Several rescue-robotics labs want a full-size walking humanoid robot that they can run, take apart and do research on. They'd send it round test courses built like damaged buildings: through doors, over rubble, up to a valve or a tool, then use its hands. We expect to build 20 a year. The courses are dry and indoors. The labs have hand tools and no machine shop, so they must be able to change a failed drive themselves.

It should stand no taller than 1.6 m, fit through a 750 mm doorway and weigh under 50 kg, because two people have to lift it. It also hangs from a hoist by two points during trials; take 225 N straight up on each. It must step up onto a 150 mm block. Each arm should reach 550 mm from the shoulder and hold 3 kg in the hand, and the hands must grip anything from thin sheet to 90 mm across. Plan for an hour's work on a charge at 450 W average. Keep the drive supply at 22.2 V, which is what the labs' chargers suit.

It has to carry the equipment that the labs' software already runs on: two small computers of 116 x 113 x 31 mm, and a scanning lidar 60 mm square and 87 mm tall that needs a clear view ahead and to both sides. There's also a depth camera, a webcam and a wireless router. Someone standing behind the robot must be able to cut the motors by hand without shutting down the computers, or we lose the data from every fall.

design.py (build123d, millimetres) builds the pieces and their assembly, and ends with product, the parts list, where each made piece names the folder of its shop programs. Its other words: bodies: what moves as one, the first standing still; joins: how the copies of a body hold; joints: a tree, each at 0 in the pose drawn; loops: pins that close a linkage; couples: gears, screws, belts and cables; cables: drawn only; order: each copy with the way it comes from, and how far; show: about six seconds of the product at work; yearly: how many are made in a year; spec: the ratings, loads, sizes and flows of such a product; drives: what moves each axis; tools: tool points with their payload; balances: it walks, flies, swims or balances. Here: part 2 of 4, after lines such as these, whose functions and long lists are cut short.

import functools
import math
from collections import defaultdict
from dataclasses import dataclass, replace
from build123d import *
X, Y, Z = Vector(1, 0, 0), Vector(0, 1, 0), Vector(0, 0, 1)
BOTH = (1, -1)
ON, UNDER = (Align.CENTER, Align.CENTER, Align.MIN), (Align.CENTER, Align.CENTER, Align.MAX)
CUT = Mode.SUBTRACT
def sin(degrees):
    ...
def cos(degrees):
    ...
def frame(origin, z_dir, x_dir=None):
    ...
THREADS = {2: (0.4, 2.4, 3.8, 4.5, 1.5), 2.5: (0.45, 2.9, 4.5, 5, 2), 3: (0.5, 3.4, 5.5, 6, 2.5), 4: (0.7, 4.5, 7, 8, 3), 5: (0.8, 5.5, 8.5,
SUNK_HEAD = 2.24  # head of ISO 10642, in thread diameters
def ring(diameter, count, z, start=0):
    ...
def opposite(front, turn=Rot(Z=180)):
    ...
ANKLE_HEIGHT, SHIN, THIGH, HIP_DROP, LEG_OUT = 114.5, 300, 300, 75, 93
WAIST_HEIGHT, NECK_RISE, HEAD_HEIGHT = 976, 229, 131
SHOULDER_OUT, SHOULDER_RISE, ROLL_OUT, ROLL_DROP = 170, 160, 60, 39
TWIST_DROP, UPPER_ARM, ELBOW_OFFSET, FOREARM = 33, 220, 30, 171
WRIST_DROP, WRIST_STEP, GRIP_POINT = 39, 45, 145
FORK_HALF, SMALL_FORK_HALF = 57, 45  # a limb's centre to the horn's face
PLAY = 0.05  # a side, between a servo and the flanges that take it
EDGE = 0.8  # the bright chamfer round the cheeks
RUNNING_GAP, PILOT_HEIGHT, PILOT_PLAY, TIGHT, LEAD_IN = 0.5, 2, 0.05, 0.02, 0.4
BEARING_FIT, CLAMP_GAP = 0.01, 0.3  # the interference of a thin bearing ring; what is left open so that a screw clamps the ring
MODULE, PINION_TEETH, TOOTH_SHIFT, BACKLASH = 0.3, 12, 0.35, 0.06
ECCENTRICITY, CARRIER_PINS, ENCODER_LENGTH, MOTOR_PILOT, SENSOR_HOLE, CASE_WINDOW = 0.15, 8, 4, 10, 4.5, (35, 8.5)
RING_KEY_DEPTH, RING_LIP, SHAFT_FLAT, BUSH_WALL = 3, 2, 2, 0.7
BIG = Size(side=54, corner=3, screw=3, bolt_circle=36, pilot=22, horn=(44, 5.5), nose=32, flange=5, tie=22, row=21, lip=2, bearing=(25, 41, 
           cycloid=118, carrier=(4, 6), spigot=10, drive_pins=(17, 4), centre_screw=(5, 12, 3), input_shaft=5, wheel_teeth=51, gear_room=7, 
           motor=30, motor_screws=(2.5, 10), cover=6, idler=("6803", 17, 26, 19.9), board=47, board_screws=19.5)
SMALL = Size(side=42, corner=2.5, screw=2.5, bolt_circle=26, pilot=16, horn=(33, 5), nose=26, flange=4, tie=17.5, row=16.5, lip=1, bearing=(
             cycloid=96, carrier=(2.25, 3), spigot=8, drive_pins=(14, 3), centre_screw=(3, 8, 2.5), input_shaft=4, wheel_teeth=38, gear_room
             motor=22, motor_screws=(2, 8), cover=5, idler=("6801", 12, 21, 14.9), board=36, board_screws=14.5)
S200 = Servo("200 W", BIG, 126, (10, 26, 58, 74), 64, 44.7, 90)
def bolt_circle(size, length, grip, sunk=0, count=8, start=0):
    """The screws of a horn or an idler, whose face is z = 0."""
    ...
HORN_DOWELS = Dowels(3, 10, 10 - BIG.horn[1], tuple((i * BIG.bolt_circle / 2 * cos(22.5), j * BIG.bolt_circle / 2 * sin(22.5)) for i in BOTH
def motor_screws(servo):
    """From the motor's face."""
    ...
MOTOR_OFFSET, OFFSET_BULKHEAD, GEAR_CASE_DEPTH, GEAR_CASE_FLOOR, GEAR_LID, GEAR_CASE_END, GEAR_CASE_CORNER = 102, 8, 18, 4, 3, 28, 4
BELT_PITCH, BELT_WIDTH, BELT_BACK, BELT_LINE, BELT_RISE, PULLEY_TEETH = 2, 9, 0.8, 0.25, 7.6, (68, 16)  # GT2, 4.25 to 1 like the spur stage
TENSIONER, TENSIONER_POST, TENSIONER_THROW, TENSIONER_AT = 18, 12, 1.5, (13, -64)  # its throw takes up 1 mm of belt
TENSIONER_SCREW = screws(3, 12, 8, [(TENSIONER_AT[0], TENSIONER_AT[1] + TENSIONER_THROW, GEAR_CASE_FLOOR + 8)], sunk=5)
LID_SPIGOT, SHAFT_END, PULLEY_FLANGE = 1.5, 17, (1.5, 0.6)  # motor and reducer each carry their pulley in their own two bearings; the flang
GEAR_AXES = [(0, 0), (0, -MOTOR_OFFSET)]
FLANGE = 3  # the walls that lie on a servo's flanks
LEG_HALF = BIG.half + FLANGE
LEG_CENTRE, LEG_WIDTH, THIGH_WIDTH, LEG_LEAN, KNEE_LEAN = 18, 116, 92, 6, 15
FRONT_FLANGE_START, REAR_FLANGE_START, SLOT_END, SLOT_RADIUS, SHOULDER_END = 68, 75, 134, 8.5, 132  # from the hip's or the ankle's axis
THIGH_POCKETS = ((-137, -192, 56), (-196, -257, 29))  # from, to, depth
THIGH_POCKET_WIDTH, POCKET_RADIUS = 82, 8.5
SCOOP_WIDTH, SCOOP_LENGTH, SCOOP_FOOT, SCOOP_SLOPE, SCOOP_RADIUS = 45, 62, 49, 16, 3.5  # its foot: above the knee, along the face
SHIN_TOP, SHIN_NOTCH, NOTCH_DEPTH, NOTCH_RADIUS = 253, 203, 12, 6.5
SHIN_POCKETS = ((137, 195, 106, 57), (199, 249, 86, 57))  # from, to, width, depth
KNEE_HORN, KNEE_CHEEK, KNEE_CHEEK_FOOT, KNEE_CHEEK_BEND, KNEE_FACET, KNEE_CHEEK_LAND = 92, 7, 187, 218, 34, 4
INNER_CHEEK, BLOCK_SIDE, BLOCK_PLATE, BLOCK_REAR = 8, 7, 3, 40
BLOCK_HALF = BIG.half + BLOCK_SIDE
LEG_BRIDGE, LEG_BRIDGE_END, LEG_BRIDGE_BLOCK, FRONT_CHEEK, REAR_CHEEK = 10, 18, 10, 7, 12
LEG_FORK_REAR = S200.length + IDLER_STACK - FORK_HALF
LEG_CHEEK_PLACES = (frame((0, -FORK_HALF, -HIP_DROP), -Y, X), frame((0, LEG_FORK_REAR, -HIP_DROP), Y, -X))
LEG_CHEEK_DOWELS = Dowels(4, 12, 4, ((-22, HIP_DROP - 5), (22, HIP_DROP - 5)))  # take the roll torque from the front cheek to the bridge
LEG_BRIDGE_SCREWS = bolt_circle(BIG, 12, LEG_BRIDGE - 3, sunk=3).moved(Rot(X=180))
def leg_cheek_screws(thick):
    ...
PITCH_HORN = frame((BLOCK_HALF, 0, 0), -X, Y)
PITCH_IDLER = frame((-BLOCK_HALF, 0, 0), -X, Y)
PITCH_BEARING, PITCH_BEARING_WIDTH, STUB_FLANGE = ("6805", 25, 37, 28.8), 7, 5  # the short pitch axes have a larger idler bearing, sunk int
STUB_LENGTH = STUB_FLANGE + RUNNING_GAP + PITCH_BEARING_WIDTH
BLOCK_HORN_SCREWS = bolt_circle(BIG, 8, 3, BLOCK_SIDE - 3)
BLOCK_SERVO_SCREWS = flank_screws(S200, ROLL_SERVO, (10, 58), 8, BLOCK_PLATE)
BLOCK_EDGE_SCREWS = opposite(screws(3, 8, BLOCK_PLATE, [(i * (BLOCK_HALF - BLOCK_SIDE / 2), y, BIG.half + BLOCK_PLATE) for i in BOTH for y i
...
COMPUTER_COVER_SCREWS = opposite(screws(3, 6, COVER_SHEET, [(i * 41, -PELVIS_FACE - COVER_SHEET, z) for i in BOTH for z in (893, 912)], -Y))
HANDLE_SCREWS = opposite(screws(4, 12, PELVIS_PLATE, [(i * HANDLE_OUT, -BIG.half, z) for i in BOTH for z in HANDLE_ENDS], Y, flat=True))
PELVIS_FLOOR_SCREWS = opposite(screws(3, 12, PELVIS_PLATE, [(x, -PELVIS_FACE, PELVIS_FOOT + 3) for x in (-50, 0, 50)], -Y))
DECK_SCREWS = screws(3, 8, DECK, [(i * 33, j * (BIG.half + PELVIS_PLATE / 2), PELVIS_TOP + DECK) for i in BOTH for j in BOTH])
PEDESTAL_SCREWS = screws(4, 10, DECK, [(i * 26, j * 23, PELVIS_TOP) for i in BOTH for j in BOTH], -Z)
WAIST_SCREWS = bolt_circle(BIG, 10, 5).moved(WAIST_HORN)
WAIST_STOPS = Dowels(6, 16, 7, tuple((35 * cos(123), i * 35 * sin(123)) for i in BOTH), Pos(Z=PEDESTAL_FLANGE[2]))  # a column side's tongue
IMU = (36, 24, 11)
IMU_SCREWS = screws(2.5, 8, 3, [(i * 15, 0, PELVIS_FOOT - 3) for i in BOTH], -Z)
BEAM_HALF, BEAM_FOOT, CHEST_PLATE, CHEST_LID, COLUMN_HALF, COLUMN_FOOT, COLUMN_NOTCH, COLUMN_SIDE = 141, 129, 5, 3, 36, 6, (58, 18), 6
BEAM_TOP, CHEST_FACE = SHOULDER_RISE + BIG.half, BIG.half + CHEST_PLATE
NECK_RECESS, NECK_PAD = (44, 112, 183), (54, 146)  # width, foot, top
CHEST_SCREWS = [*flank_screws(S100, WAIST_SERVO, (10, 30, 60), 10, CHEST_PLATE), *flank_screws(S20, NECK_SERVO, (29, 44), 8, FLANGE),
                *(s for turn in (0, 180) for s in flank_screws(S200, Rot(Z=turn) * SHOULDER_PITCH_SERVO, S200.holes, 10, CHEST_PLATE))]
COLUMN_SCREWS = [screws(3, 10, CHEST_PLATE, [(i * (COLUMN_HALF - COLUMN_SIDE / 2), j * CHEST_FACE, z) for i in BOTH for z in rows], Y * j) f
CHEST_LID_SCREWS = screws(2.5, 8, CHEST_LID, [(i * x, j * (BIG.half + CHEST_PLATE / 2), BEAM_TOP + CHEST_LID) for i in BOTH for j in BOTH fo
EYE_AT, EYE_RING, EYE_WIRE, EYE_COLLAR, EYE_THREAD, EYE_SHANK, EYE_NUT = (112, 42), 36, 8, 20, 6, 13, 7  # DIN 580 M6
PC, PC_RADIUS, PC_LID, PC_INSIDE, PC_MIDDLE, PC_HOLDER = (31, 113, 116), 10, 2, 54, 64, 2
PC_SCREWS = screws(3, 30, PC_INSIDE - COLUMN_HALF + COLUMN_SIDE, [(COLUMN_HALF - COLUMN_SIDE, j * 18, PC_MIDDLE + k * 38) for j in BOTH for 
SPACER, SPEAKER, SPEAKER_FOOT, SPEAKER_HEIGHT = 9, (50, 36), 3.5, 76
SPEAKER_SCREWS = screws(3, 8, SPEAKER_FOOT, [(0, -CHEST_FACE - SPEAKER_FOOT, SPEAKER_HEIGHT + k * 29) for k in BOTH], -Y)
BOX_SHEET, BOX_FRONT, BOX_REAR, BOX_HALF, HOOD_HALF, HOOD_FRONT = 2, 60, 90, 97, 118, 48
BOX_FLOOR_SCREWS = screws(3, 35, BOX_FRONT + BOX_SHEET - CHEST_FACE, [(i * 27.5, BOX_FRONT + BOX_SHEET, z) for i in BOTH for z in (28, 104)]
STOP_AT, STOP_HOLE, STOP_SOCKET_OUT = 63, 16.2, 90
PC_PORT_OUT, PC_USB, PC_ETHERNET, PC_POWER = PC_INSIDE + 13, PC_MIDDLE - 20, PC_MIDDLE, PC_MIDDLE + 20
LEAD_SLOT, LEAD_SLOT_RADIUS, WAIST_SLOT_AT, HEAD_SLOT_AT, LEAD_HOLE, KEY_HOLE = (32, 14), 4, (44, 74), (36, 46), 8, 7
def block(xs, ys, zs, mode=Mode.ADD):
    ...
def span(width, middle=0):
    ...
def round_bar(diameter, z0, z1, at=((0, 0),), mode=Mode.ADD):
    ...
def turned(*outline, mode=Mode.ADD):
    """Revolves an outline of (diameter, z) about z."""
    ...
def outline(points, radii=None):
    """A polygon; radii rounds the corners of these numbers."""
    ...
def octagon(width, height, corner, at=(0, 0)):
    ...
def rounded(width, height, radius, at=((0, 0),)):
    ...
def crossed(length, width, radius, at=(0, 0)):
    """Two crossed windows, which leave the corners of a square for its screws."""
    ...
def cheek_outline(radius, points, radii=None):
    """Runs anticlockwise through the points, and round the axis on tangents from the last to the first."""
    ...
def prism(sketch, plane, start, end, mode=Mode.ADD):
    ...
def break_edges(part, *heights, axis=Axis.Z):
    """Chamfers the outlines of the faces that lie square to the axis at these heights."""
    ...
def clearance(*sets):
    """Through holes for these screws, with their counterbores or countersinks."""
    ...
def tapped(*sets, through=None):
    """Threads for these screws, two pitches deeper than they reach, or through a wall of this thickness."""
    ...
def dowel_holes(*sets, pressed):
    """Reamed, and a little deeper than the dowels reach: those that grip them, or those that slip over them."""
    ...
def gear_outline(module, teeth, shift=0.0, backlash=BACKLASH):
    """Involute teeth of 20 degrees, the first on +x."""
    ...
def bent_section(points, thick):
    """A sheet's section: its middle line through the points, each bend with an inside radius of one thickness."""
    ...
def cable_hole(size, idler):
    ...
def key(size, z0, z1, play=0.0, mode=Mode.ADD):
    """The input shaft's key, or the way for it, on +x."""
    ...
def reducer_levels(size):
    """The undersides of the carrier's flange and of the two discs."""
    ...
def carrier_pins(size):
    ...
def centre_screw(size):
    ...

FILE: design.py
def make_carrier(size):
    """The centre screw clamps the bearing's inner ring between this and the horn; four pins take the torque."""
    (flange, _, foot), pin = reducer_levels(size), size.carrier[1]
    with BuildPart() as carrier:
        round_bar(size.race - 1, flange, size.bearing_foot)
        round_bar(size.pin_circle + pin + 0.5, flange, size.bearing_foot - RUNNING_GAP)
        round_bar(size.spigot - PILOT_PLAY, size.bearing_foot, size.bearing_top - CLAMP_GAP)
        round_bar(size.drive_pins[1] - TIGHT, size.bearing_foot, size.bearing_top - 1, ring(size.drive_pins[0], 4, 0, 22.5))
        round_bar(pin, foot, flange, carrier_pins(size))
        tapped(centre_screw(size), through=size.bearing_top - flange)
    return carrier.part


def make_cycloid_disc(size):
    """Without its lobes"""
    with BuildPart() as disc:
        round_bar(size.reducer - 7.8, 0, size.disc)
        round_bar(size.reducer / 3 + 4 * ECCENTRICITY + 0.2, 0, size.disc, mode=CUT)
        round_bar(size.carrier[1] + 2 * ECCENTRICITY, 0, size.disc, carrier_pins(size), CUT)
    return disc.part


def make_eccentric(size, offset=False):
    """The reducer's input; in the offset drive its shaft runs on through the large pulley."""
    (flange, middle, foot), shoulder = reducer_levels(size), -size.nose - RUNNING_GAP
    end = -size.nose - SHAFT_END if offset else shoulder + 2 - size.gear_room
    with BuildPart() as shaft:
        round_bar(size.reducer / 3, middle, flange - 0.3, [(ECCENTRICITY, 0)])
        round_bar(size.reducer / 3, foot, middle, [(-ECCENTRICITY, 0)])
        round_bar(size.input_shaft + 3, shoulder, foot)
        round_bar(size.input_shaft - TIGHT, end, shoulder)
        with Locations(Rot(Z=size.wheel_phase)):
            key(size, end, shoulder, PILOT_PLAY)
    return shaft.part


def make_motor_stator(servo):
    """Can, winding and encoder; the mounting face is z = 0."""
    d, length, bore = servo.size.motor, servo.motor_length, servo.shaft + 0.1
    with BuildPart() as stator:
        turned((bore, 1.5), (MOTOR_PILOT - PILOT_PLAY, 1.5), (MOTOR_PILOT - PILOT_PLAY, 0), (d, 0), (d, -length), (d - 4, -length), (d - 4, -length - ENCODER_LENGTH),
               (0, -length - ENCODER_LENGTH), (0, -length), (bore, -length), (bore, 5 - length), (d / 2 + 1, 5 - length), (d / 2 + 1, -7), (bore, -7))
        tapped(motor_screws(servo))
    return stator.part


def make_motor_rotor(servo):
    """Magnet and shaft, with the pinion cut on its end, or a flat for the pulley."""
    size, length = servo.size, servo.motor_length
    with BuildPart() as rotor:
        round_bar(size.motor / 2, 5.1 - length, -7.1)
        round_bar(servo.shaft, 0.5 - length, OFFSET_BULKHEAD + SHAFT_END if servo.offset else size.bulkhead)
        if servo.offset:
            block((SHAFT_FLAT, servo.shaft / 2), span(servo.shaft), (OFFSET_BULKHEAD + GEAR_CASE_FLOOR + RUNNING_GAP, OFFSET_BULKHEAD + SHAFT_END), CUT)
        else:
            prism(gear_outline(MODULE, PINION_TEETH, TOOTH_SHIFT), Plane.XY, size.bulkhead, size.bulkhead + size.gear_room - 0.3)
    return rotor.part


def pulley_diameter(teeth):
    return teeth * BELT_PITCH / math.pi - 2 * BELT_LINE


def make_pulley(teeth, shaft, foot):
    """A GT2 pulley with its hub, in the gear case's heights. The large one has its flange under the belt, the small one over it."""
    (low, top), (rim, thick), small = span(BELT_WIDTH + 0.4, BELT_RISE + BELT_WIDTH / 2), PULLEY_FLANGE, teeth == min(PULLEY_TEETH)
    with BuildPart() as pulley:
        round_bar(pulley_diameter(teeth), low, top)
        round_bar(1, low, top, ring(pulley_diameter(teeth) - 0.4, teeth, 0), CUT)
        round_bar(pulley_diameter(teeth) + 2 * rim, *((top, top + thick) if small else (low - thick, low)))
        round_bar(8 if small else 10, foot, low)
        Hole(shaft / 2)
        if small:
            block((SHAFT_FLAT + TIGHT, shaft / 2), span(shaft - 1), (foot, top))
        else:
            turned(*[(d, z) for d, z in ((14, top), (14, BELT_RISE + 2), (pulley_diameter(teeth) - 6, BELT_RISE + 2), (pulley_diameter(teeth) - 6, top))], mode=CUT)
            key(BIG, foot, SHAFT_END, mode=CUT)
    return pulley.part


def make_belt():
    def loop(extra):
        """Anticlockwise round both pulleys, and the other way round the roller."""
        wheels = [(Vector(at), pulley_diameter(n) / 2 + extra) for at, n in zip(GEAR_AXES, PULLEY_TEETH)] + [(Vector(TENSIONER_AT), extra - BELT_BACK - TENSIONER / 2)]
        strands = []
        for (a, r), (b, s) in zip(wheels, wheels[1:] + wheels[:1]):
            out = (b - a).normalized().rotate(Axis.Z, -math.degrees(math.acos((r - s) / (b - a).length)))
            strands.append((a + out * r, b + out * s))
        with BuildSketch() as sketch:
            with BuildLine():
                for (start, end), (following, _) in zip(strands, strands[1:] + strands[:1]):
                    Line(start, end)
                    TangentArc(end, following, tangent=end - start)
            make_face()
        return sketch.sketch

    with BuildPart() as belt:
        prism(loop(BELT_BACK), Plane.XY, BELT_RISE, BELT_RISE + BELT_WIDTH)
        prism(loop(0), Plane.XY, BELT_RISE, BELT_RISE + BELT_WIDTH, CUT)
    return belt.part


def make_tensioner_post():
    """An eccentric: turned with a pin key until the belt is taut, then clamped by its screw."""
    with BuildPart() as post:
        round_bar(TENSIONER_POST, GEAR_CASE_FLOOR, SHAFT_END, [TENSIONER_AT])
        round_bar(2, SHAFT_END - 3, SHAFT_END, [(TENSIONER_AT[0], TENSIONER_AT[1] - 4)], CUT)
        clearance(TENSIONER_SCREW)
    return post.part


def make_screw(d, length, flat=False):
    """ISO 4762, or ISO 10642 if flat."""
    _, _, head, _, key = THREADS[d]
    with BuildPart() as screw:
        if flat:
            turned((0, 0), (SUNK_HEAD * d, 0), (d, (1 - SUNK_HEAD) * d / 2), (d, -length), (0, -length))
        else:
            turned((0, d), (head - 0.2 * d, d), (head, 0.9 * d), (head, 0), (d, 0), (d, -length), (0, -length))
        with BuildSketch(Plane.XY.offset(0 if flat else d)):
            RegularPolygon((key - 0.5 * flat) / 2, 6, major_radius=False)
        extrude(amount=-0.55 * d, mode=CUT)
    return screw.part


def make_dowel(d, length):
    with BuildPart() as pin:
        round_bar(d, 0, length)
    return pin.part


# ================================================================ Legs
def make_leg_bridge():
    with BuildPart() as bridge:
        block(span(BIG.side), (-FORK_HALF, LEG_FORK_REAR), (-LEG_BRIDGE_END, 0))
        block(span(BIG.side), (LEG_BRIDGE_BLOCK - FORK_HALF, LEG_FORK_REAR - LEG_BRIDGE_BLOCK), (-LEG_BRIDGE_END, -LEG_BRIDGE), CUT)
        prism(rounded(40, 32, 6.5, [(0, 44)]), Plane.XY, -LEG_BRIDGE, -4, CUT)
        round_bar(BIG.pilot, -LEG_BRIDGE, 0, mode=CUT)
        clearance(LEG_BRIDGE_SCREWS)
        dowel_holes(LEG_CHEEK_DOWELS.moved(LEG_CHEEK_PLACES[0]), pressed=True)
        tapped(*[leg_cheek_screws(FRONT_CHEEK)[1].moved(at) for at in LEG_CHEEK_PLACES])
    return bridge.part


def make_leg_cheek(thick):
    with BuildPart() as cheek:
        extrude(cheek_outline(BIG.half, [(BIG.half, HIP_DROP), (-BIG.half, HIP_DROP)]), thick)
        break_edges(cheek, thick)
        Hole(BIG.pilot / 2)
        if thick == FRONT_CHEEK:
            dowel_holes(HORN_DOWELS, LEG_CHEEK_DOWELS, pressed=False)
        else:
            prism(rounded(46, 33, 6.5, [(0, 39.5)]), Plane.XY, 0, thick - 3, CUT)
        clearance(*leg_cheek_screws(thick))
    return cheek.part


def block_side(place):
    """A side of the hip or ankle block; z = 0 is its outer face."""
    block(span(BIG.side), span(BIG.side), (-BLOCK_SIDE, 0))
    edge = [s.moved(place.inverse()) for s in BLOCK_EDGE_SCREWS]
    tapped(*[replace(s, points=tuple(p for p in s.points if abs(p.Z) < BLOCK_SIDE)) for s in edge])


def make_block_horn_side():
    with BuildPart() as side:
        block_side(PITCH_HORN * Rot(X=180))
        Hole(BIG.pilot / 2)
        clearance(BLOCK_HORN_SCREWS.moved(Rot(X=180)))
        dowel_holes(HORN_DOWELS.moved(Rot(X=180)), pressed=False)
    return side.part


def make_block_idler_side():
    with BuildPart() as side:
        block_side(PITCH_IDLER)
        Hole((PITCH_BEARING[2] - TIGHT) / 2)
        chamfer(side.faces().sort_by(Axis.Z)[-1].inner_wires().edges(), LEAD_IN)
    return side.part


def make_idler_stub():
    """The hollow axle of hip and ankle pitch. Its face toward the cheek is z = 0."""
    outside, journal, shoulder, bore = BIG.horn[0], PITCH_BEARING[1] + BEARING_FIT, PITCH_BEARING[3] - 0.5, cable_hole(BIG, True)
    seat = PITCH_BEARING_WIDTH - STUB_LENGTH
    with BuildPart() as stub:
        turned((bore, 0), (outside - 2 * LEAD_IN, 0), (outside, -LEAD_IN), (outside, -STUB_FLANGE), (shoulder, -STUB_FLANGE), (shoulder, seat),
               (journal, seat), (journal, LEAD_IN - STUB_LENGTH), (journal - 2 * LEAD_IN, -STUB_LENGTH), (bore, -STUB_LENGTH))
        tapped(bolt_circle(BIG, 10, 5), through=STUB_FLANGE)
    return stub.part


def make_block_plate():
    with BuildPart() as plate:
        prism(rounded(2 * BLOCK_HALF, BLOCK_REAR + BIG.half, 2, [(0, (BLOCK_REAR - BIG.half) / 2)]), Plane.XY, BIG.half, BIG.half + BLOCK_PLATE)
        clearance(BLOCK_SERVO_SCREWS[0], BLOCK_EDGE_SCREWS[0])
    return plate.part


def make_inner_cheek():
    """Joins the motor end of thigh or shin to the idler of the pitch axis."""
    boss = LEG_WIDTH / 2 + GEAR_CASE_PLACE.position.X + BIG.nose - S200.length - RUNNING_GAP
    foot = -MOTOR_OFFSET - BIG.half
    with BuildPart() as cheek:
        extrude(cheek_outline(BIG.half, [(-BIG.half, foot + BIG.corner), (BIG.corner - BIG.half, foot), (BIG.half - BIG.corner, foot), (BIG.half, foot + BIG.corner)]), INNER_CHEEK)
        break_edges(cheek, INNER_CHEEK)
        prism(octagon(BIG.side, BIG.side, BIG.corner, (0, -MOTOR_OFFSET)), Plane.XY, -boss, 0)
        prism(crossed(48, 34, 6.5, (0, -MOTOR_OFFSET)), Plane.XY, -boss, INNER_CHEEK - 3, CUT)
        prism(rounded(46, 48, 6.5, [(0, -MOTOR_OFFSET / 2 + 2)]), Plane.XY, 0, INNER_CHEEK - 3, CUT)
        round_bar(BIG.pilot, -boss, INNER_CHEEK, [(0, 0), (0, -MOTOR_OFFSET)], CUT)
        clearance(bolt_circle(BIG, 10, 5, INNER_CHEEK - 5))
        tapped(*[s.moved(INNER_CHEEK_PLACE.inverse()) for s in INNER_CHEEK_FLANK_SCREWS])
    return cheek.part


def in_plane(at, y, z):
    p = (at * Pos(0, y, z)).position
    return p.Y, p.Z


def servo_slot(at, width):
    """The slot between two flanges, open toward +z of this place, whose origin is the servo's axis."""
    depth = SLOT_END - MOTOR_OFFSET
    prism(rounded(BIG.side + 2 * PLAY, 4 * depth, SLOT_RADIUS, [(0, depth)]), Plane(at * Plane.YZ.location), -width / 2, width / 2, CUT)


def scoop_place():
    return Pos(0, *in_plane(KNEE_IN_THIGH, -LEG_HALF, SCOOP_FOOT)) * Rot(X=LEG_LEAN - SCOOP_SLOPE)


def make_thigh():
    """One billet: open at the back, with flanges round the hip pitch motor and the knee servo."""
    bend = LEG_LEAN + KNEE_LEAN
    knee = functools.partial(in_plane, KNEE_IN_THIGH)
    crease = lambda y: knee(y, (KNEE_IN_THIGH.position.Y + y * cos(bend) - y) / sin(bend))
    top = [(LEG_HALF, -REAR_FLANGE_START), (0, -REAR_FLANGE_START), (0, -FRONT_FLANGE_START), (-LEG_HALF, -FRONT_FLANGE_START)]
    with BuildPart() as thigh:
        prism(outline([crease(LEG_HALF), *top, crease(-LEG_HALF), knee(-LEG_HALF, -BIG.half), knee(LEG_HALF, -BIG.half)], {0: 20}), Plane.YZ, *span(THIGH_WIDTH))
        prism(outline([*top, (-LEG_HALF, -SHOULDER_END), (LEG_HALF, -SHOULDER_END)]), Plane.YZ, *span(LEG_WIDTH))
        servo_slot(Pos(Z=-MOTOR_OFFSET), LEG_WIDTH)
        servo_slot(KNEE_IN_THIGH * Rot(X=180), LEG_WIDTH)
        for start, end, depth in THIGH_POCKETS:
            prism(rounded(THIGH_POCKET_WIDTH, start - end, POCKET_RADIUS, [(0, (start + end) / 2)]), Plane.XZ, -2 * LEG_HALF, depth - LEG_HALF, CUT)
        prism(rounded(SCOOP_WIDTH, SCOOP_LENGTH + 10, SCOOP_RADIUS, [(0, SCOOP_LENGTH / 2 - 5)]), Plane(scoop_place() * Plane.XZ.location), 0, 40, CUT)
        clearance(*MOTOR_END_SCREWS, *KNEE_FLANK_SCREWS)
    return thigh.part


def knee_notch(play, radius):
    height = SHIN_TOP - SHIN_NOTCH
    return rounded(BIG.side + 2 * play, 2 * (height + play), radius, [(0, SHIN_TOP)])


def make_shin():
    """One billet: open at the back, with flanges round the ankle pitch motor and the tongues of the knee cheeks."""
    with BuildPart() as shin:
        block(span(LEG_WIDTH), (-LEG_HALF, 0), (FRONT_FLANGE_START, SHIN_TOP))
        block(span(LEG_WIDTH), (0, LEG_HALF), (REAR_FLANGE_START, SHIN_TOP))
        servo_slot(UPWARD * Pos(Z=-MOTOR_OFFSET), LEG_WIDTH)
        for i in BOTH:  # deeper than the tongues, so that the cheeks seat on the shin's sides alone
            prism(knee_notch(PLAY, NOTCH_RADIUS), Plane.YZ, i * (LEG_WIDTH / 2 - NOTCH_DEPTH - CLAMP_GAP), i * LEG_WIDTH / 2, CUT)
        for start, end, width, depth in SHIN_POCKETS:
            prism(rounded(width, end - start, POCKET_RADIUS, [(0, (start + end) / 2)]), Plane.XZ, -LEG_HALF, depth - LEG_HALF, CUT)
        clearance(*[s.moved(UPWARD) for s in MOTOR_END_SCREWS], *KNEE_TONGUE_SCREWS)
    return shin.part

def knee_cheek_sizes(outer):
    """Its side, its inner and outer face, and the height of the facet at its foot."""
    return (1, KNEE_HORN - LEG_CENTRE, KNEE_HORN - LEG_CENTRE + KNEE_CHEEK, KNEE_FACET) if outer else (-1, LEG_WIDTH / 2, LEG_WIDTH / 2 + INNER_CHEEK, KNEE_FACET / 2)


def knee_screws(outer):
    return bolt_circle(BIG, 10, 5, (KNEE_CHEEK if outer else INNER_CHEEK) - 5).moved(KNEE_HORN_PLACE if outer else KNEE_IDLER_PLACE)


def make_knee_cheek(outer, right=False):
    """In the shin's coordinates."""
    (y, z), (i, inside, outside, facet), shin = KNEE_IN_SHIN, knee_cheek_sizes(outer), LEG_WIDTH / 2
    points = [(-LEG_HALF, SHIN_TOP), (-LEG_HALF, KNEE_CHEEK_FOOT), (LEG_HALF, KNEE_CHEEK_FOOT), (LEG_HALF, KNEE_CHEEK_BEND)]
    shape = Pos(y, z) * cheek_outline(BIG.half, [(a - y, b - z) for a, b in points], {3: 20})
    with BuildPart() as cheek:
        prism(shape, Plane.YZ, i * inside, i * outside)
        if outer:
            block((shin, inside), span(2 * LEG_HALF), (KNEE_CHEEK_FOOT, SHIN_TOP))
        with BuildSketch() as tongue:
            add(knee_notch(0, NOTCH_RADIUS))
            split(bisect_by=Plane((0, SHIN_TOP, 0), z_dir=-Y))
        prism(tongue.sketch, Plane.YZ, i * (shin - NOTCH_DEPTH), i * shin)
        for height, wall in ((26, 4), (42, 12 if outer else 4)):
            prism(rounded(36, height, 5.5, [(0, SHIN_TOP - 4 - height / 2)]), Plane.YZ, i * (shin - NOTCH_DEPTH), i * (outside - wall), CUT)
        prism(outline([(i * outside, KNEE_CHEEK_FOOT + facet), (i * (shin + KNEE_CHEEK_LAND), KNEE_CHEEK_FOOT), (i * outside, KNEE_CHEEK_FOOT)]), Plane.XZ, *span(4 * LEG_HALF), CUT)
        with Locations(KNEE_HORN_PLACE if outer else KNEE_IDLER_PLACE):
            Cylinder(BIG.pilot / 2, outside - inside, align=ON, mode=CUT)
        clearance(knee_screws(outer))
        if outer:
            dowel_holes(HORN_DOWELS.moved(KNEE_HORN_PLACE), pressed=False)
        tapped(*[s for s in KNEE_TONGUE_SCREWS if s.points[0].X * i > 0])
        if right:
            mirror(about=Plane.YZ, mode=Mode.REPLACE)
    return cheek.part


def foot_outline(inset):
    return octagon(FOOT_WIDTH - 2 * inset, FOOT_LENGTH - 2 * inset, FOOT_CORNER - inset / 2, (FOOT_OUT, 0))


def foot_ribs():
    """Each rib's direction and its length to the rim."""
    x, y, corner = FOOT_WIDTH / 2 - FOOT_RIM, FOOT_LENGTH / 2 - FOOT_RIM, (FOOT_CORNER - FOOT_RIM / 2) / 2
    ends = [Vector(FOOT_OUT + i * (x - corner), j * (y - corner)) for i in BOTH for j in BOTH] + [Vector(FOOT_OUT + i * x, 0) for i in BOTH] + [Vector(0, j * y) for j in BOTH]
    return [(math.degrees(math.atan2(e.Y, e.X)), e.length) for e in ends]


def make_foot():
    with BuildPart() as foot:
        prism(foot_outline(0), Plane.XY, SOLE, RIM_TOP)
        break_edges(foot, RIM_TOP)
        with BuildSketch() as bays:
            add(foot_outline(FOOT_RIM))
            Circle(HUB / 2, mode=CUT)
            for angle, length in foot_ribs():
                Rectangle(length + 5, RIB, angle, (Align.MIN, Align.CENTER), mode=CUT)
            fillet(bays.vertices().filter_by(lambda v: abs(v.Y) > 1e-6), RIB_FILLET)
        prism(bays.sketch, Plane.XY, FOOT_FLOOR, RIM_TOP, CUT)
        round_bar(HUB, RIM_TOP, HUB_TOP)
        for angle, length in foot_ribs():
            wedge = outline([(HUB / 2 - 1, RIM_TOP), (length, RIM_TOP), (HUB / 2, HUB_TOP), (HUB / 2 - 1, HUB_TOP)])
            prism(wedge, Plane.XZ.rotated((0, 0, angle)), *span(RIB))
        round_bar(FORCE_SENSOR[0] + 1, FOOT_FLOOR, HUB_TOP, mode=CUT)
        clearance(FOOT_SCREWS)
    return foot.part


def make_sole():
    with BuildPart() as sole:
        extrude(foot_outline(SOLE_INSET), SOLE)
        round_bar(10, 0, SOLE, [tuple(p) for p in FOOT_SCREWS.points], CUT)  # lets the foot's screws out
    return sole.part


def force_sensor_screws():
    return [FOOT_SCREWS, LEG_BRIDGE_SCREWS.moved(Pos(Z=ANKLE_HEIGHT - HIP_DROP) * Rot(Y=180))]


def make_force_sensor():
    (d, height), pilot = FORCE_SENSOR, BIG.pilot - PILOT_PLAY
    top = FOOT_FLOOR + height
    with BuildPart() as sensor:
        turned((0, FOOT_FLOOR), (d, FOOT_FLOOR), (d, top - 9), (d - 2, top - 9), (d - 2, top - 8), (d, top - 8), (d, top), (pilot, top), (pilot, top + PILOT_HEIGHT), (0, top + PILOT_HEIGHT))
        tapped(*force_sensor_screws())
    return sensor.part


# ================================================================ Arms
def make_shoulder_bridge():
    with BuildPart() as bridge:
        block((0, ARM_BRIDGE), span(2 * FORK_HALF), span(BIG.side))
        with BuildSketch(Plane.YZ):
            Circle(BIG.pilot / 2)
            with Locations((-38, 0), (38, 0)):
                SlotOverall(*CABLE_SLOT, rotation=90)
        extrude(amount=ARM_BRIDGE, mode=CUT)
        clearance(SHOULDER_BRIDGE_SCREWS)
        tapped(*SHOULDER_EDGE_SCREWS)
        dowel_holes(*SHOULDER_DOWELS, pressed=True)
        dowel_holes(HORN_DOWELS.moved(frame((0, 0, 0), X, Y)), pressed=False)
    return bridge.part


def make_shoulder_cheek():
    points = [(25, BIG.half), (0, BIG.half), (0, -BIG.half), (12, -BIG.half)]
    with BuildPart() as cheek:
        extrude(cheek_outline(SHOULDER_ROUND, [(x - ROLL_OUT, z + ROLL_DROP) for x, z in points], {0: 6, 3: 6}), ARM_CHEEK)
        break_edges(cheek, 0, ARM_CHEEK)
        Hole(BIG.pilot / 2)
        clearance(ARM_CHEEK_SCREWS, SHOULDER_EDGE_SCREWS[0].moved(SHOULDER_CHEEK_PLACES[0].inverse()))
        dowel_holes(SHOULDER_DOWELS[0].moved(SHOULDER_CHEEK_PLACES[0].inverse()), pressed=False)
    return cheek.part


def make_shoulder_bracket():
    """Holds the roll servo on the twist servo's horn."""
    with BuildPart() as bracket:
        block(span(2 * LEG_HALF), (BRACKET_FRONT, BRACKET_REAR), (-TWIST_DROP, BRACKET_TOP))
        block(span(BIG.side + 2 * PLAY), (BRACKET_FRONT, BRACKET_REAR), (-BIG.half, BRACKET_TOP), CUT)
        round_bar(BIG.pilot, -TWIST_DROP, -BIG.half, mode=CUT)
        clearance(BRACKET_HORN_SCREWS, *BRACKET_FLANK_SCREWS)
    return bracket.part


def make_arm_tube():
    with BuildPart() as tube:
        prism(rounded(*ARM_TUBE, ARM_WALL), Plane.XY, ARM_FOOT, ARM_TOP)
        block(*(span(size - 2 * ARM_WALL) for size in ARM_TUBE), (ARM_FOOT, ARM_TOP), CUT)
        clearance(*[replace(s, grip=ARM_WALL) for s in ARM_PACKING_SCREWS + ARM_SERVO_SCREWS + ARM_SPIGOT_SCREWS])
    return tube.part


def make_arm_packing():
    """Lies on the tube's wall, and is faced so that the twist servo slides in"""
    with BuildPart() as packing:
        prism(rounded(BIG.side, ARM_TOP - ARM_FOOT, 2, [(0, (ARM_TOP + ARM_FOOT) / 2)]), Plane.XZ, BIG.half + PLAY, BIG.half + ARM_PACKING)
        prism(rounded(32, 110, 6, [(0, (ARM_TOP + ARM_FOOT) / 2)]), Plane.XZ, BIG.half, BIG.half + ARM_PACKING, CUT)
        clearance(ARM_SERVO_SCREWS[0].moved(Rot(Z=180)), ARM_SPIGOT_SCREWS[0])
        tapped(ARM_PACKING_SCREWS[0], through=ARM_PACKING)
    return packing.part


def make_elbow_bridge():
    foot = ARM_FOOT - ARM_BRIDGE
    with BuildPart() as bridge:
        block(span(2 * FORK_HALF), span(BIG.side), (foot, ARM_FOOT))
        block(span(BIG.side), span(BIG.side - PLAY), (ARM_FOOT, ARM_FOOT + ARM_SPIGOT))
        prism(crossed(48, 34, 6.5), Plane.XY, foot, ARM_FOOT + ARM_SPIGOT, CUT)
        with BuildSketch(Plane.XY.offset(foot)):
            with Locations((-40, 0), (40, 0)):
                SlotOverall(*CABLE_SLOT, rotation=90)
        extrude(amount=ARM_BRIDGE, mode=CUT)
        tapped(*ARM_SPIGOT_SCREWS, *ELBOW_EDGE_SCREWS)
        dowel_holes(*ELBOW_DOWELS, pressed=True)
    return bridge.part


def make_elbow_cheek():
    top = ARM_FOOT + UPPER_ARM
    points = [(ELBOW_OFFSET + BIG.half, top - 33), (ELBOW_OFFSET + BIG.half, top), (ELBOW_OFFSET - BIG.half, top), (ELBOW_OFFSET - BIG.half, top - 18)]
    with BuildPart() as cheek:
        extrude(cheek_outline(ELBOW_ROUND, points, {0: 6, 3: 8}), ARM_CHEEK)
        break_edges(cheek, 0, ARM_CHEEK)
        Hole(BIG.pilot / 2)
        extrude(rounded(*ELBOW_WINDOW, ELBOW_WINDOW_RADIUS, [Vector(ELBOW_OFFSET, UPPER_ARM) + ELBOW_WINDOW_AT]), ARM_CHEEK, mode=CUT)
        clearance(ARM_CHEEK_SCREWS, ELBOW_EDGE_SCREWS[0].moved(ELBOW_CHEEK_PLACES[0].inverse()))
        dowel_holes(ELBOW_DOWELS[0].moved(ELBOW_CHEEK_PLACES[0].inverse()), pressed=False)
    return cheek.part


def make_forearm():
    """Its flanges take the elbow servo at 45 degrees; the wrist roll servo slides in from the far end."""
    servo = functools.partial(in_plane, Rot(X=ELBOW_TURN))
    front, back = span(FOREARM_DEPTH, ELBOW_OFFSET)
    reach, seat = LEG_HALF / sin(ELBOW_TURN), BIG.half + PLAY
    points = [servo(-LEG_HALF, BRACKET_TOP), (front, -reach - front), (front, FOREARM_END), (back, FOREARM_END), (back, reach - back),
              servo(LEG_HALF, BRACKET_TOP), servo(seat, BRACKET_TOP), servo(seat, -seat), servo(-seat, -seat), servo(-seat, BRACKET_TOP)]
    with BuildPart() as forearm:
        prism(outline(points, {1: 10, 7: FOREARM_FILLET, 8: FOREARM_FILLET}), Plane.YZ, *span(FOREARM_WIDTH))
        prism(rounded(FOREARM_BORE, SMALL.side + 2 * PLAY, FOREARM_BORE_RADIUS, [(0, ELBOW_OFFSET)]), Plane.XY, FOREARM_END, FOREARM_END + FOREARM_BORE_DEPTH, CUT)
        prism(rounded(*FOREARM_CABLE_ROOM[:2], POCKET_RADIUS, [(0, ELBOW_OFFSET)]), Plane.XY, FOREARM_END, FOREARM_END + FOREARM_CABLE_ROOM[2], CUT)
        prism(rounded(*FOREARM_POCKET[:2], 5.5), Plane(Rot(X=ELBOW_TURN)), -seat - FOREARM_POCKET[2], 0, CUT)
        for i in BOTH:
            prism(rounded(FOREARM_DEPTH - 8, 46, 4.5, [(ELBOW_OFFSET, FOREARM_END + 36)]), Plane.YZ, i * (FOREARM_WIDTH / 2 - FOREARM_PANEL), i * FOREARM_WIDTH / 2, CUT)
        with Locations(frame((0, back, FOREARM_CABLE_HEIGHT), Y)):
            Cylinder(FOREARM_CABLE_HOLE / 2, FOREARM_DEPTH / 2, align=UNDER, mode=CUT)
        clearance(*ELBOW_FLANK_SCREWS, *FOREARM_SCREWS)
    return forearm.part


def make_small_bridge():
    with BuildPart() as bridge:
        block(span(2 * SMALL_FORK_HALF), span(SMALL.side), (-SMALL_BRIDGE, 0))
        Hole(SMALL.pilot / 2)
        prism(rounded(18, 34, 4.5, [(-27, 0), (27, 0)]), Plane.XY, -SMALL_BRIDGE, -3, CUT)
        clearance(SMALL_BRIDGE_SCREWS)
        tapped(*[SMALL_CHEEK_SCREWS[1].moved(at) for at in SMALL_CHEEK_PLACES])
    return bridge.part


def make_small_cheek():
    points = [(SMALL.half, WRIST_DROP - SMALL_BRIDGE), (SMALL.half, WRIST_DROP), (-SMALL.half, WRIST_DROP), (-SMALL.half, WRIST_DROP - SMALL_BRIDGE)]
    with BuildPart() as cheek:
        extrude(cheek_outline(SMALL_ROUND, points), SMALL_CHEEK)
        break_edges(cheek, SMALL_CHEEK)
        Hole(SMALL.pilot / 2)
        clearance(*SMALL_CHEEK_SCREWS)
    return cheek.part


def make_wrist_cross():
    """Two lugs take the yaw servo above, two the pitch servo below."""
    inner, outer, top, foot = SMALL.half + PLAY, SMALL.half + FLANGE, -SMALL.half, SMALL.half - WRIST_STEP
    with BuildPart() as cross:
        prism(octagon(2 * outer, 2 * outer, outer - LUG_LENGTH / 2), Plane.XY, foot, top)
        for i in BOTH:
            block(span(LUG_LENGTH), (i * inner, i * outer), (top, top + LUG_HEIGHT))
            block((i * inner, i * outer), span(LUG_LENGTH), (foot - LUG_HEIGHT, foot))
        clearance(*WRIST_CROSS_SCREWS)
    return cross.part


# ---------------------------------------------------------------- Gripper
def finger_pins():
    return [(k * (LINK_PIVOT[0] + n * GUIDE_STEP[0]), LINK_PIVOT[1] + n * GUIDE_STEP[1]) for k in BOTH for n in (0, 1)]


def grip_motor_outline(play):
    return rounded(GRIP_MOTOR[1] + 2 * play, GRIP_MOTOR[2] + 2 * play, 4.5, [(0, GRIP_MOTOR_MIDDLE)])


def grip_plate_outline(play):
    return rounded(GRIP_PLATE[1] + 2 * play, GRIP_PLATE[2] + 2 * play, PALM_CORNER + play, [(0, GRIP_MOTOR_MIDDLE)])


def tip_diameter(module, teeth, shift):
    return module * (teeth + 2 + 2 * shift)


def circles(diameter, *at):
    with BuildSketch() as sketch:
        with Locations(*at):
            Circle(diameter / 2)
    return sketch.sketch


def sector_room():
    """The half circle in which the sector swings"""
    d = tip_diameter(SECTOR_MODULE, SECTOR_TEETH, -TOOTH_SHIFT) + 2 * GEAR_ROOM
    with BuildSketch() as sketch:
        with Locations(CRANK_PIVOT):
            Circle(d / 2)
            Rectangle(d, d, align=(Align.MIN, Align.CENTER), mode=CUT)
        fillet(sketch.vertices(), 3.5)
    return sketch.sketch


def palm_hollow():
    """Round the seats of cranks and finger pins"""
    top, foot = PALM_SLOT_TOP, PALM_END + 7
    with BuildSketch() as sketch:
        add(rounded(PALM_WIDTH - 3 * PALM_SKIN, top - foot, PALM_CORNER, [(0, (top + foot) / 2)]))
        with Locations((0, CRANK_PIVOT[1])):
            SlotCenterToCenter(2 * CRANK_PIVOT[0], CRANK_HUB, mode=CUT)
        add(rounded(2 * (LINK_PIVOT[0] + GUIDE_STEP[0]) + 9, 32, 4.5, [(0, PALM_END)]), mode=CUT)
        fillet(sketch.vertices().filter_by(lambda v: abs(v.Y - foot) < 1e-6 and abs(v.X) < 22), 3.5)
    return sketch.sketch


def make_palm(side):
    """A half of the gripper's body; the half on +x holds the motor."""
    neck, half, slot = PALM_NECK / 2, PALM_WIDTH / 2, PALM_SLOT / 2
    points = [(half, PALM_END + 3), (half, PALM_TOP - 10), (neck, PALM_TOP), (neck, -WRIST_DROP)]
    with BuildPart() as palm:
        shape = outline([*points, *[(-y, z) for y, z in points[::-1]], (-neck, PALM_END), (neck, PALM_END)], {0: PALM_CORNER, 1: PALM_CORNER, 2: 4.5, 5: 4.5, 6: PALM_CORNER, 7: PALM_CORNER})
        prism(shape, Plane.YZ, 0, side * PALM_THICK / 2)
        block((side * SMALL.half, side * PALM_THICK / 2), span(PALM_WIDTH), (PALM_TOP + 2, -WRIST_DROP), CUT)
        block((0, side * slot), span(PALM_WIDTH), (PALM_END, PALM_SLOT_TOP), CUT)
        with BuildSketch() as pins:
            with Locations(*finger_pins()):
                Circle((FINGER_PIN + (PIN_PLAY if side > 0 else -TIGHT)) / 2)
        prism(pins.sketch, Plane.YZ, 0, side * (TIP_WIDTH / 2 + 1), CUT)
        if side > 0:
            prism(circles(tip_diameter(WHEEL_MODULE, WHEEL_TEETH, -TOOTH_SHIFT) + 2 * GEAR_ROOM, CRANK_AXES[0]), Plane.YZ, 0, slot, CUT)
            prism(grip_plate_outline(PLAY), Plane.YZ, 0, GRIP_MOTOR_FACE, CUT)
            prism(grip_motor_outline(CLAMP_GAP), Plane.YZ, GRIP_MOTOR_FACE, GRIP_MOTOR_FACE + GRIP_MOTOR[0] + SIDE_PLAY, CUT)
            with Locations(frame(PALM_LEAD, PALM_LEAD_WAY)):
                Cylinder(SENSOR_HOLE / 2, half / 2, align=ON, mode=CUT)  # for the motor's lead
            tapped(GRIP_PLATE_SCREWS)
            clearance(PALM_SCREWS)
        else:
            prism(palm_hollow(), Plane.YZ, -slot, PALM_SKIN - PALM_THICK / 2, CUT)
            block((GEAR_FLOOR, -slot), span(2 * CRANK_PIVOT[0] + CRANK_HUB + 2), span(CRANK_HUB + 2, CRANK_PIVOT[1]), CUT)
            prism(sector_room(), Plane.YZ, GEAR_FLOOR, 0, CUT)
            prism(circles(GRIP_BUSH[1] - TIGHT, *CRANK_AXES), Plane.YZ, GEAR_FLOOR - GRIP_BUSH[2] - 0.5, GEAR_FLOOR, CUT)
            tapped(PALM_SCREWS)
        tapped(PALM_NECK_SCREWS)
    return palm.part


def make_grip_plate():
    """Holds the motor by its pilot, and the inner ends of both shafts"""
    with BuildPart() as plate:
        prism(grip_plate_outline(0), Plane.YZ, GRIP_PLATE_FACE, GRIP_MOTOR_FACE)
        prism(circles(GRIP_BUSH[1] - TIGHT, *CRANK_AXES), Plane.YZ, GRIP_PLATE_FACE, GRIP_MOTOR_FACE, CUT)
        prism(circles(GRIP_PILOT, GRIP_MOTOR_AXIS), Plane.YZ, GRIP_PLATE_FACE, GRIP_MOTOR_FACE, CUT)
        clearance(GRIP_MOTOR_SCREWS, GRIP_PLATE_SCREWS)
    return plate.part


def make_grip_motor():
    nose = GRIP_PLATE_FACE + RUNNING_GAP
    with BuildPart() as motor:
        prism(grip_motor_outline(0), Plane.YZ, GRIP_MOTOR_FACE, GRIP_MOTOR_FACE + GRIP_MOTOR[0])
        prism(circles(GRIP_PILOT - PILOT_PLAY, GRIP_MOTOR_AXIS), Plane.YZ, nose, GRIP_MOTOR_FACE)
        prism(circles(GRIP_BUSH[0] + 2 * PIN_PLAY, GRIP_MOTOR_AXIS), Plane.YZ, nose, GRIP_MOTOR_FACE + 10, CUT)
        tapped(GRIP_MOTOR_SCREWS)
    return motor.part


def make_grip_output():
    """With its pinion."""
    with BuildPart() as shaft:
        round_bar(GRIP_BUSH[0], GRIP_PLATE_FACE, GRIP_MOTOR_FACE + 9.9)
        prism(gear_outline(WHEEL_MODULE, PINION_TEETH, TOOTH_SHIFT), Plane.XY, WHEEL_FOOT - RUNNING_GAP, GRIP_PLATE_FACE)
    return shaft.part


def hexagon(flats):
    with BuildSketch() as sketch:
        RegularPolygon(flats / 2, 6, major_radius=False)
    return sketch.sketch


def hexagon_seat(flats, foot):
    """Up to the shaft's upper shoulder, where a turned lead-in takes its corners off."""
    end = flats - 2 * LEAD_IN
    prism(hexagon(flats), Plane.XY, foot, WHEEL_TOP)
    turned((end, WHEEL_TOP), (end + flats / 2, WHEEL_TOP), (end + flats / 2, WHEEL_TOP - flats / 4), mode=CUT)


def journals():
    """Both ends of a gripper's shaft, for their bushes."""
    d = GRIP_BUSH[0] - JOURNAL_PLAY
    for shoulder, way in ((PINION_FOOT, -1), (WHEEL_TOP, 1)):
        end = shoulder + way * GRIP_BUSH[2]
        turned((0, shoulder), (d, shoulder), (d, end - way * LEAD_IN), (d - 2 * LEAD_IN, end), (0, end))


def make_grip_wheel():
    with BuildPart() as wheel:
        prism(gear_outline(WHEEL_MODULE, WHEEL_TEETH, -TOOTH_SHIFT), Plane.XY, WHEEL_FOOT, WHEEL_TOP)
        prism(hexagon(WHEEL_HEXAGON + PIN_PLAY), Plane.XY, WHEEL_FOOT, WHEEL_TOP, CUT)
    return wheel.part


def make_grip_pinion():
    """Pinion, the idle crank's seat, and a hexagon for the wheel"""
    with BuildPart() as shaft:
        prism(gear_outline(SECTOR_MODULE, PINION_TEETH, TOOTH_SHIFT), Plane.XY, PINION_FOOT, PINION_TOP)
        turned((0, PINION_TOP), (CRANK_SHAFT, PINION_TOP), (CRANK_SHAFT, WHEEL_FOOT - LEAD_IN), (CRANK_SHAFT - LEAD_IN, WHEEL_FOOT), (0, WHEEL_FOOT))
        hexagon_seat(WHEEL_HEXAGON, WHEEL_FOOT)
        journals()
    return shaft.part


def sector_outline():
    """Its flanks run from the hub through the roots of the gaps beside the last teeth."""
    hub, root, beyond = CRANK_HUB / 2, SECTOR_MODULE * (SECTOR_TEETH / 2 - 1.25 - TOOTH_SHIFT), SECTOR_MODULE * SECTOR_TEETH
    half = 180 * SECTOR_COUNT / SECTOR_TEETH + math.degrees(math.asin(hub / beyond) - math.asin(hub / root))
    return cheek_outline(hub, [(beyond * cos(half), j * beyond * sin(half)) for j in (-1, 1)]).rotate(Axis.Z, 360 * SECTOR_MIDDLE / SECTOR_TEETH)


def make_grip_sector(teeth=True):
    """In one with the driven crank's hexagon shaft; the crank's arm lies on +x"""
    rim = gear_outline(SECTOR_MODULE, SECTOR_TEETH, -TOOTH_SHIFT) if teeth else circles(tip_diameter(SECTOR_MODULE, SECTOR_TEETH, -TOOTH_SHIFT), (0, 0))
    foot, top = PINION_FOOT + RUNNING_GAP, PINION_TOP - RUNNING_GAP
    with BuildPart() as sector:
        prism(rim, Plane.XY, foot, top)
        prism(sector_outline(), Plane.XY, foot, top, Mode.INTERSECT)
        round_bar(CRANK_HUB - 2, PINION_FOOT, CRANK_FOOT)
        hexagon_seat(CRANK_SHAFT, CRANK_FOOT)
        journals()
    return sector.part


def link_outline(length):
    with BuildSketch() as sketch:
        Rectangle(length, LINK_WIDTH, align=(Align.MIN, Align.CENTER))
        with Locations((0, 0), (length, 0)):
            Circle(LINK_EYE / 2)
    return sketch.sketch


def make_finger_crank(driven=False):
    """Its teeth stand a quarter pitch off the arm, so that two like cranks mesh. The driven one has a hexagon bore."""
    with BuildPart() as crank:
        prism(gear_outline(CRANK_MODULE, CRANK_TEETH, backlash=0.12).rotate(Axis.Z, 90 / CRANK_TEETH), Plane.XY, CRANK_FOOT, -LINK_THICK / 2)
        prism(cheek_outline(CRANK_HUB / 2, [(CRANK, -LINK_EYE / 2), (CRANK, LINK_EYE / 2)]), Plane.XY, *span(LINK_THICK))
        round_bar(LINK_EYE, *span(LINK_THICK), [(CRANK, 0)])
        round_bar(FINGER_PIN + PIN_PLAY, *span(LINK_THICK), [(CRANK, 0)], CUT)
        if driven:
            prism(hexagon(CRANK_SHAFT + PIN_PLAY), Plane.XY, CRANK_FOOT, LINK_THICK / 2, CUT)
        else:
            Hole((CRANK_SHAFT + PIN_PLAY) / 2)
    return crank.part


def make_finger_link():
    with BuildPart() as link:
        prism(link_outline(FINGER_LINK), Plane.XY, *span(PALM_SLOT - 2 * SIDE_PLAY))
        round_bar(FINGER_PIN + PIN_PLAY, *span(PALM_SLOT), [(0, 0), (FINGER_LINK, 0)], CUT)
    return link.part


def make_finger_guide():
    with BuildPart() as link:
        prism(link_outline(FINGER_LINK), Plane.XY, *span(LINK_THICK))
        round_bar(LINK_EYE, *span(PALM_SLOT - 2 * SIDE_PLAY))
        round_bar(FINGER_PIN + PIN_PLAY, *span(PALM_SLOT), [(0, 0), (FINGER_LINK, 0)], CUT)
    return link.part


def make_finger_coupler():
    thick = (PALM_SLOT - LINK_THICK) / 2 - 2 * SIDE_PLAY
    with BuildPart() as link:
        extrude(link_outline(COUPLER), thick)
        Hole((FINGER_PIN - TIGHT) / 2)
        round_bar(FINGER_PIN + PIN_PLAY, 0, thick, [(COUPLER, 0)], CUT)
    return link.part


def make_fingertip():
    """The origin is the finger link's pin; x points away from the grip."""
    u, w = GUIDE_STEP
    with BuildPart() as tip:
        prism(outline([(TIP_FACE, -TIP_LENGTH), (TIP_FACE + 5, -TIP_LENGTH), (u + 4.5, -12), (u + 4.5, w + 6), (TIP_FACE - 1, 3), (TIP_FACE - 1, -6), (TIP_FACE, -9)], {1: 3, 2: 10, 3: 4, 4: 4}), Plane.XY, *span(TIP_WIDTH))
        block((TIP_FACE - 1, u + 4.5), (-TIP_SLOT, w + 6), span(PALM_SLOT), CUT)
        round_bar(FINGER_PIN - TIGHT, *span(TIP_WIDTH), [(0, 0), GUIDE_STEP], CUT)
    return tip.part


def make_finger_pad():
    with BuildPart() as pad:
        extrude(rounded(TIP_WIDTH - 2, PAD_LENGTH, 2), PAD)
    return pad.part

# ================================================================ Pelvis
def make_pelvis_plate():
    edge = LEG_OUT + BIG.half
    half = [(edge, PELVIS_FOOT), (edge, PELVIS_SHOULDER), (DECK_HALF + 16, PELVIS_SHOULDER), (DECK_HALF - 1, PELVIS_TOP)]
    with BuildPart() as plate:
        prism(outline([*half, *[(-x, z) for x, z in half[::-1]]], {k: 3 for k in (0, 1, 2, 5, 6, 7)}), Plane.XZ, BIG.half, PELVIS_FACE)
        for width, foot, top, *_ in (SERVO_BAY, COMPUTER_BAY):
            prism(rounded(width, top - foot, 2, [(0, (foot + top) / 2)]), Plane.XZ, BIG.half, PELVIS_FACE, CUT)
        clearance(PELVIS_SERVO_SCREWS[0], PELVIS_INNER_SCREWS[0], HANDLE_SCREWS[0], PELVIS_FLOOR_SCREWS[0])
        tapped(SERVO_COVER_SCREWS[0], COMPUTER_COVER_SCREWS[0], through=PELVIS_PLATE)
        tapped(DECK_SCREWS)
    return plate.part


def make_pelvis_floor():
    with BuildPart() as floor:
        block(span(SERVO_BAY[0] + 4), span(BIG.side), (PELVIS_FOOT, PELVIS_FOOT + PELVIS_PLATE))
        prism(rounded(30, 30, 5, [(-39, 0), (39, 0)]), Plane.XY, PELVIS_FOOT, PELVIS_FOOT + PELVIS_PLATE, CUT)
        tapped(*PELVIS_FLOOR_SCREWS)
        tapped(IMU_SCREWS, through=PELVIS_PLATE)
    return floor.part


def deck_line():
    corner, z = DECK_HALF + 3, PELVIS_TOP + DECK / 2
    tip = (corner + DECK_WING * cos(DECK_SLOPE), z - DECK_WING * sin(DECK_SLOPE))
    return [(-tip[0], tip[1]), (-corner, z), (corner, z), tip]


def make_pelvis_deck():
    with BuildPart() as deck:
        prism(bent_section(deck_line(), DECK), Plane.XZ, *span(DECK_LENGTH))
        clearance(DECK_SCREWS, PEDESTAL_SCREWS)
    return deck.part


def make_waist_pedestal():
    foot, (flange, low, high), roof = PELVIS_TOP + DECK, PEDESTAL_FLANGE, WAIST_HEIGHT - WAIST_SCREWS.grip
    with BuildPart() as pedestal:
        turned((PEDESTAL_BORE, foot), (PEDESTAL, foot), (PEDESTAL, low), (flange, low), (flange, high - EDGE), (flange - 2 * EDGE, high), (PEDESTAL_BOSS, high),
               (PEDESTAL_BOSS, WAIST_HEIGHT), (BIG.pilot, WAIST_HEIGHT), (BIG.pilot, roof), (PEDESTAL_BORE, roof))
        clearance(WAIST_SCREWS)
        tapped(PEDESTAL_SCREWS)
        dowel_holes(WAIST_STOPS, pressed=True)
    return pedestal.part


def battery_cover_line(bay, reach):
    x, y = bay[0] / 2 + COVER_SHEET / 2, -PELVIS_FACE - COVER_SHEET / 2
    half = [(bay[0] / 2 + COVER_EAR, y), (x, y), (x, COVER_SHEET / 2 - reach)]
    return [*[(-a, b) for a, b in half], *half[::-1]]


def make_battery_cover(bay, reach):
    with BuildPart() as cover:
        prism(bent_section(battery_cover_line(bay, reach), COVER_SHEET), Plane.XY, bay[1], bay[2])
        clearance((SERVO_COVER_SCREWS if bay is SERVO_BAY else COMPUTER_COVER_SCREWS)[0])
    return cover.part


def make_battery(bay):
    (width, foot, top, front, back), room = bay, COVER_SHEET + FOAM - FOAM_SQUEEZE
    with BuildPart() as pack:
        block(span(width - 2 * COLLAR), (room - front, back - room), (foot + COLLAR, top - COLLAR))
        fillet(pack.edges(), 4)
        prism(plug_outline(0), Plane(plug_place(bay)), -PLUG_DEPTH, 0, CUT)
    return pack.part


def plug_place(bay):
    return Pos(*PLUG_AT[bay], bay[2] - COLLAR)


def plug_outline(extra):
    """Two cut corners key it."""
    with BuildSketch() as sketch:
        Rectangle(PLUG[0] + extra, PLUG[1] + extra)
        chamfer(sketch.vertices().group_by(Axis.X)[-1], 2.5)
    return sketch.sketch


def make_battery_plug():
    with BuildPart() as plug:
        prism(plug_outline(TIGHT), Plane.XY, -PLUG_DEPTH, PLUG[2] - PLUG_DEPTH)
        round_bar(4, -PLUG_DEPTH, PLUG[2] - PLUG_DEPTH, PLUG_POLES, CUT)
    return plug.part


def make_battery_collar(bay):
    """Lines a window of the pelvis plate."""
    width, foot, top, *_ = bay
    with BuildPart() as collar:
        for inset, radius, mode in ((0, 2, Mode.ADD), (COLLAR, 4, CUT)):
            prism(rounded(width - 2 * inset, top - foot - 2 * inset, radius, [(0, (foot + top) / 2)]), Plane.XZ, BIG.half, PELVIS_FACE, mode)
    return collar.part


def make_battery_pad():
    with BuildPart() as pad:
        extrude(rounded(48, 40, 4), FOAM)
    return pad.part


def handle_path():
    (low, high), y = HANDLE_ENDS, -PELVIS_FACE
    return [(0, y, low), (0, -HANDLE_REACH, low), (0, -HANDLE_REACH, high), (0, y, high)]


def make_handle():
    with BuildPart() as handle:
        with BuildLine() as path:
            FilletPolyline(*handle_path(), radius=HANDLE_BEND)
        with BuildSketch(Plane(handle_path()[0], z_dir=-Y)):
            Circle(HANDLE_ROD / 2)
        sweep(path=path.line)
        tapped(HANDLE_SCREWS[0].moved(Pos(X=-HANDLE_OUT)))
    return handle.part


def make_imu():
    with BuildPart() as imu:
        block(span(IMU[0]), span(IMU[1]), (PELVIS_FOOT - IMU_SCREWS.grip, PELVIS_FOOT))
        prism(rounded(IMU[1], IMU[1], 2), Plane.XY, PELVIS_FOOT - IMU[2], PELVIS_FOOT)
        clearance(IMU_SCREWS)
    return imu.part


# ================================================================ Chest
def make_chest_plate(front):
    """A T that lies on the flanks of the waist and shoulder servos; its recess reaches in to the neck servo."""
    (notch, notch_top), (recess, recess_foot, recess_top), (pad, pad_foot) = COLUMN_NOTCH, NECK_RECESS, NECK_PAD
    half = [(notch / 2, notch_top), (notch / 2, COLUMN_FOOT), (COLUMN_HALF, COLUMN_FOOT), (COLUMN_HALF, BEAM_FOOT), (BEAM_HALF, BEAM_FOOT), (BEAM_HALF, BEAM_TOP)]
    with BuildPart() as plate:
        prism(outline([*half, *[(-x, z) for x, z in half[::-1]]], {k: 3.5 for k in (0, 3, 8, 11)}), Plane.XZ, BIG.half, CHEST_FACE)
        break_edges(plate, -CHEST_FACE, axis=Axis.Y)
        block(span(pad), (-BIG.half, -SMALL.half), (pad_foot, BEAM_TOP))
        prism(rounded(recess, recess_top - recess_foot, 3.5, [(0, (recess_top + recess_foot) / 2)]), Plane.XZ, SMALL.half + FLANGE, CHEST_FACE, CUT)
        clearance(*[s for s in CHEST_SCREWS if s.way.Y < 0], COLUMN_SCREWS[0] if front else COLUMN_SCREWS[1].moved(Rot(Z=180)))
        tapped(CHEST_LID_SCREWS)
        tapped(SPEAKER_SCREWS if front else BOX_FLOOR_SCREWS.moved(Rot(Z=180)), through=CHEST_PLATE)
    return plate.part


def make_column_side(stop=False):
    """One of the two has a tongue, which ends the waist's travel on the pedestal's pins."""
    with BuildPart() as side:
        block((COLUMN_HALF - COLUMN_SIDE, COLUMN_HALF), span(BIG.side), (COLUMN_FOOT + 2, BEAM_FOOT - 3))
        if stop:
            block((COLUMN_HALF - COLUMN_SIDE, COLUMN_HALF), span(12), (-1, COLUMN_FOOT + 5))
        prism(rounded(32, 56, 6, [(0, PC_MIDDLE)]), Plane.YZ, COLUMN_HALF - COLUMN_SIDE, COLUMN_HALF, CUT)
        clearance(PC_SCREWS)
        tapped(*opposite(COLUMN_SCREWS[0]))
    return side.part


def make_spacer(length):
    with BuildPart() as spacer:
        turned((3.4, 0), (SPACER, 0), (SPACER, length), (3.4, length))
    return spacer.part


def make_pc_holder():
    with BuildPart() as holder:
        prism(rounded(PC[1] - 6, PC[2] - 6, PC_RADIUS - 3, [(0, PC_MIDDLE)]), Plane.YZ, PC_INSIDE - PC_HOLDER, PC_INSIDE)
        prism(rounded(6, 56, 2.5, [(y, PC_MIDDLE) for y in range(-42, 43, 12)]), Plane.YZ, PC_INSIDE - PC_HOLDER, PC_INSIDE, CUT)  # vents
        clearance(PC_SCREWS)
    return holder.part


def make_pc():
    """Its housing, with the port recesses at both ends."""
    with BuildPart() as pc:
        prism(rounded(*PC[1:], PC_RADIUS, [(0, PC_MIDDLE)]), Plane.YZ, PC_INSIDE, PC_INSIDE + PC[0] - PC_LID)
        for j in BOTH:
            block(span(12, PC_PORT_OUT), (j * (PC[1] / 2 - 1), j * PC[1] / 2), span(72, PC_MIDDLE), CUT)
            for z in (PC_USB, PC_ETHERNET, PC_POWER):
                block(span(7, PC_PORT_OUT), (j * (PC[1] / 2 - 9), j * PC[1] / 2), span(13, z), CUT)
        tapped(PC_SCREWS)
    return pc.part


def make_pc_lid():
    outside = PC_INSIDE + PC[0]
    with BuildPart() as lid:
        prism(rounded(*PC[1:], PC_RADIUS, [(0, PC_MIDDLE)]), Plane.YZ, outside - PC_LID, outside)
        break_edges(lid, outside, axis=Axis.X)
        with Locations(frame((outside, 15 - PC[1] / 2, PC_MIDDLE + PC[2] / 2 - 15), X)):
            Cylinder(5, 0.6, align=UNDER, mode=CUT)
    return lid.part


def make_chest_lid():
    with BuildPart() as lid:
        prism(rounded(2 * BEAM_HALF, BOX_REAR + CHEST_FACE, 2, [(0, (BOX_REAR - CHEST_FACE) / 2)]), Plane.XY, BEAM_TOP, BEAM_TOP + CHEST_LID)
        prism(octagon(SMALL.side + 1, SMALL.side + 1, SMALL.corner), Plane.XY, BEAM_TOP, BEAM_TOP + CHEST_LID, CUT)
        round_bar(STOP_HOLE, BEAM_TOP, BEAM_TOP + CHEST_LID, [(0, STOP_AT), (STOP_SOCKET_OUT, STOP_AT)], CUT)
        round_bar(EYE_THREAD + 0.6, BEAM_TOP, BEAM_TOP + CHEST_LID, [(i * EYE_AT[0], EYE_AT[1]) for i in BOTH], CUT)
        prism(rounded(*LEAD_SLOT, LEAD_SLOT_RADIUS, [(i * HEAD_SLOT_AT[0], HEAD_SLOT_AT[1]) for i in BOTH]), Plane.XY, BEAM_TOP, BEAM_TOP + CHEST_LID, CUT)  # for the head's cables
        clearance(CHEST_LID_SCREWS)
    return lid.part


def make_eye_bolt():
    with BuildPart() as eye:
        turned((0, -EYE_SHANK), (EYE_THREAD, -EYE_SHANK), (EYE_THREAD, 0), (EYE_COLLAR, 0), (EYE_COLLAR, 2), (9, 6), (0, 6))
        with Locations(frame((0, 0, EYE_RING / 2 + 0.2), X)):
            Torus((EYE_RING - EYE_WIRE) / 2, EYE_WIRE / 2)
    return eye.part


def make_nut(thread, across, height):
    with BuildPart() as nut:
        with BuildSketch():
            RegularPolygon(across / 2, 6, major_radius=False)
            Circle(thread / 2, mode=CUT)
        extrude(amount=height)
    return nut.part
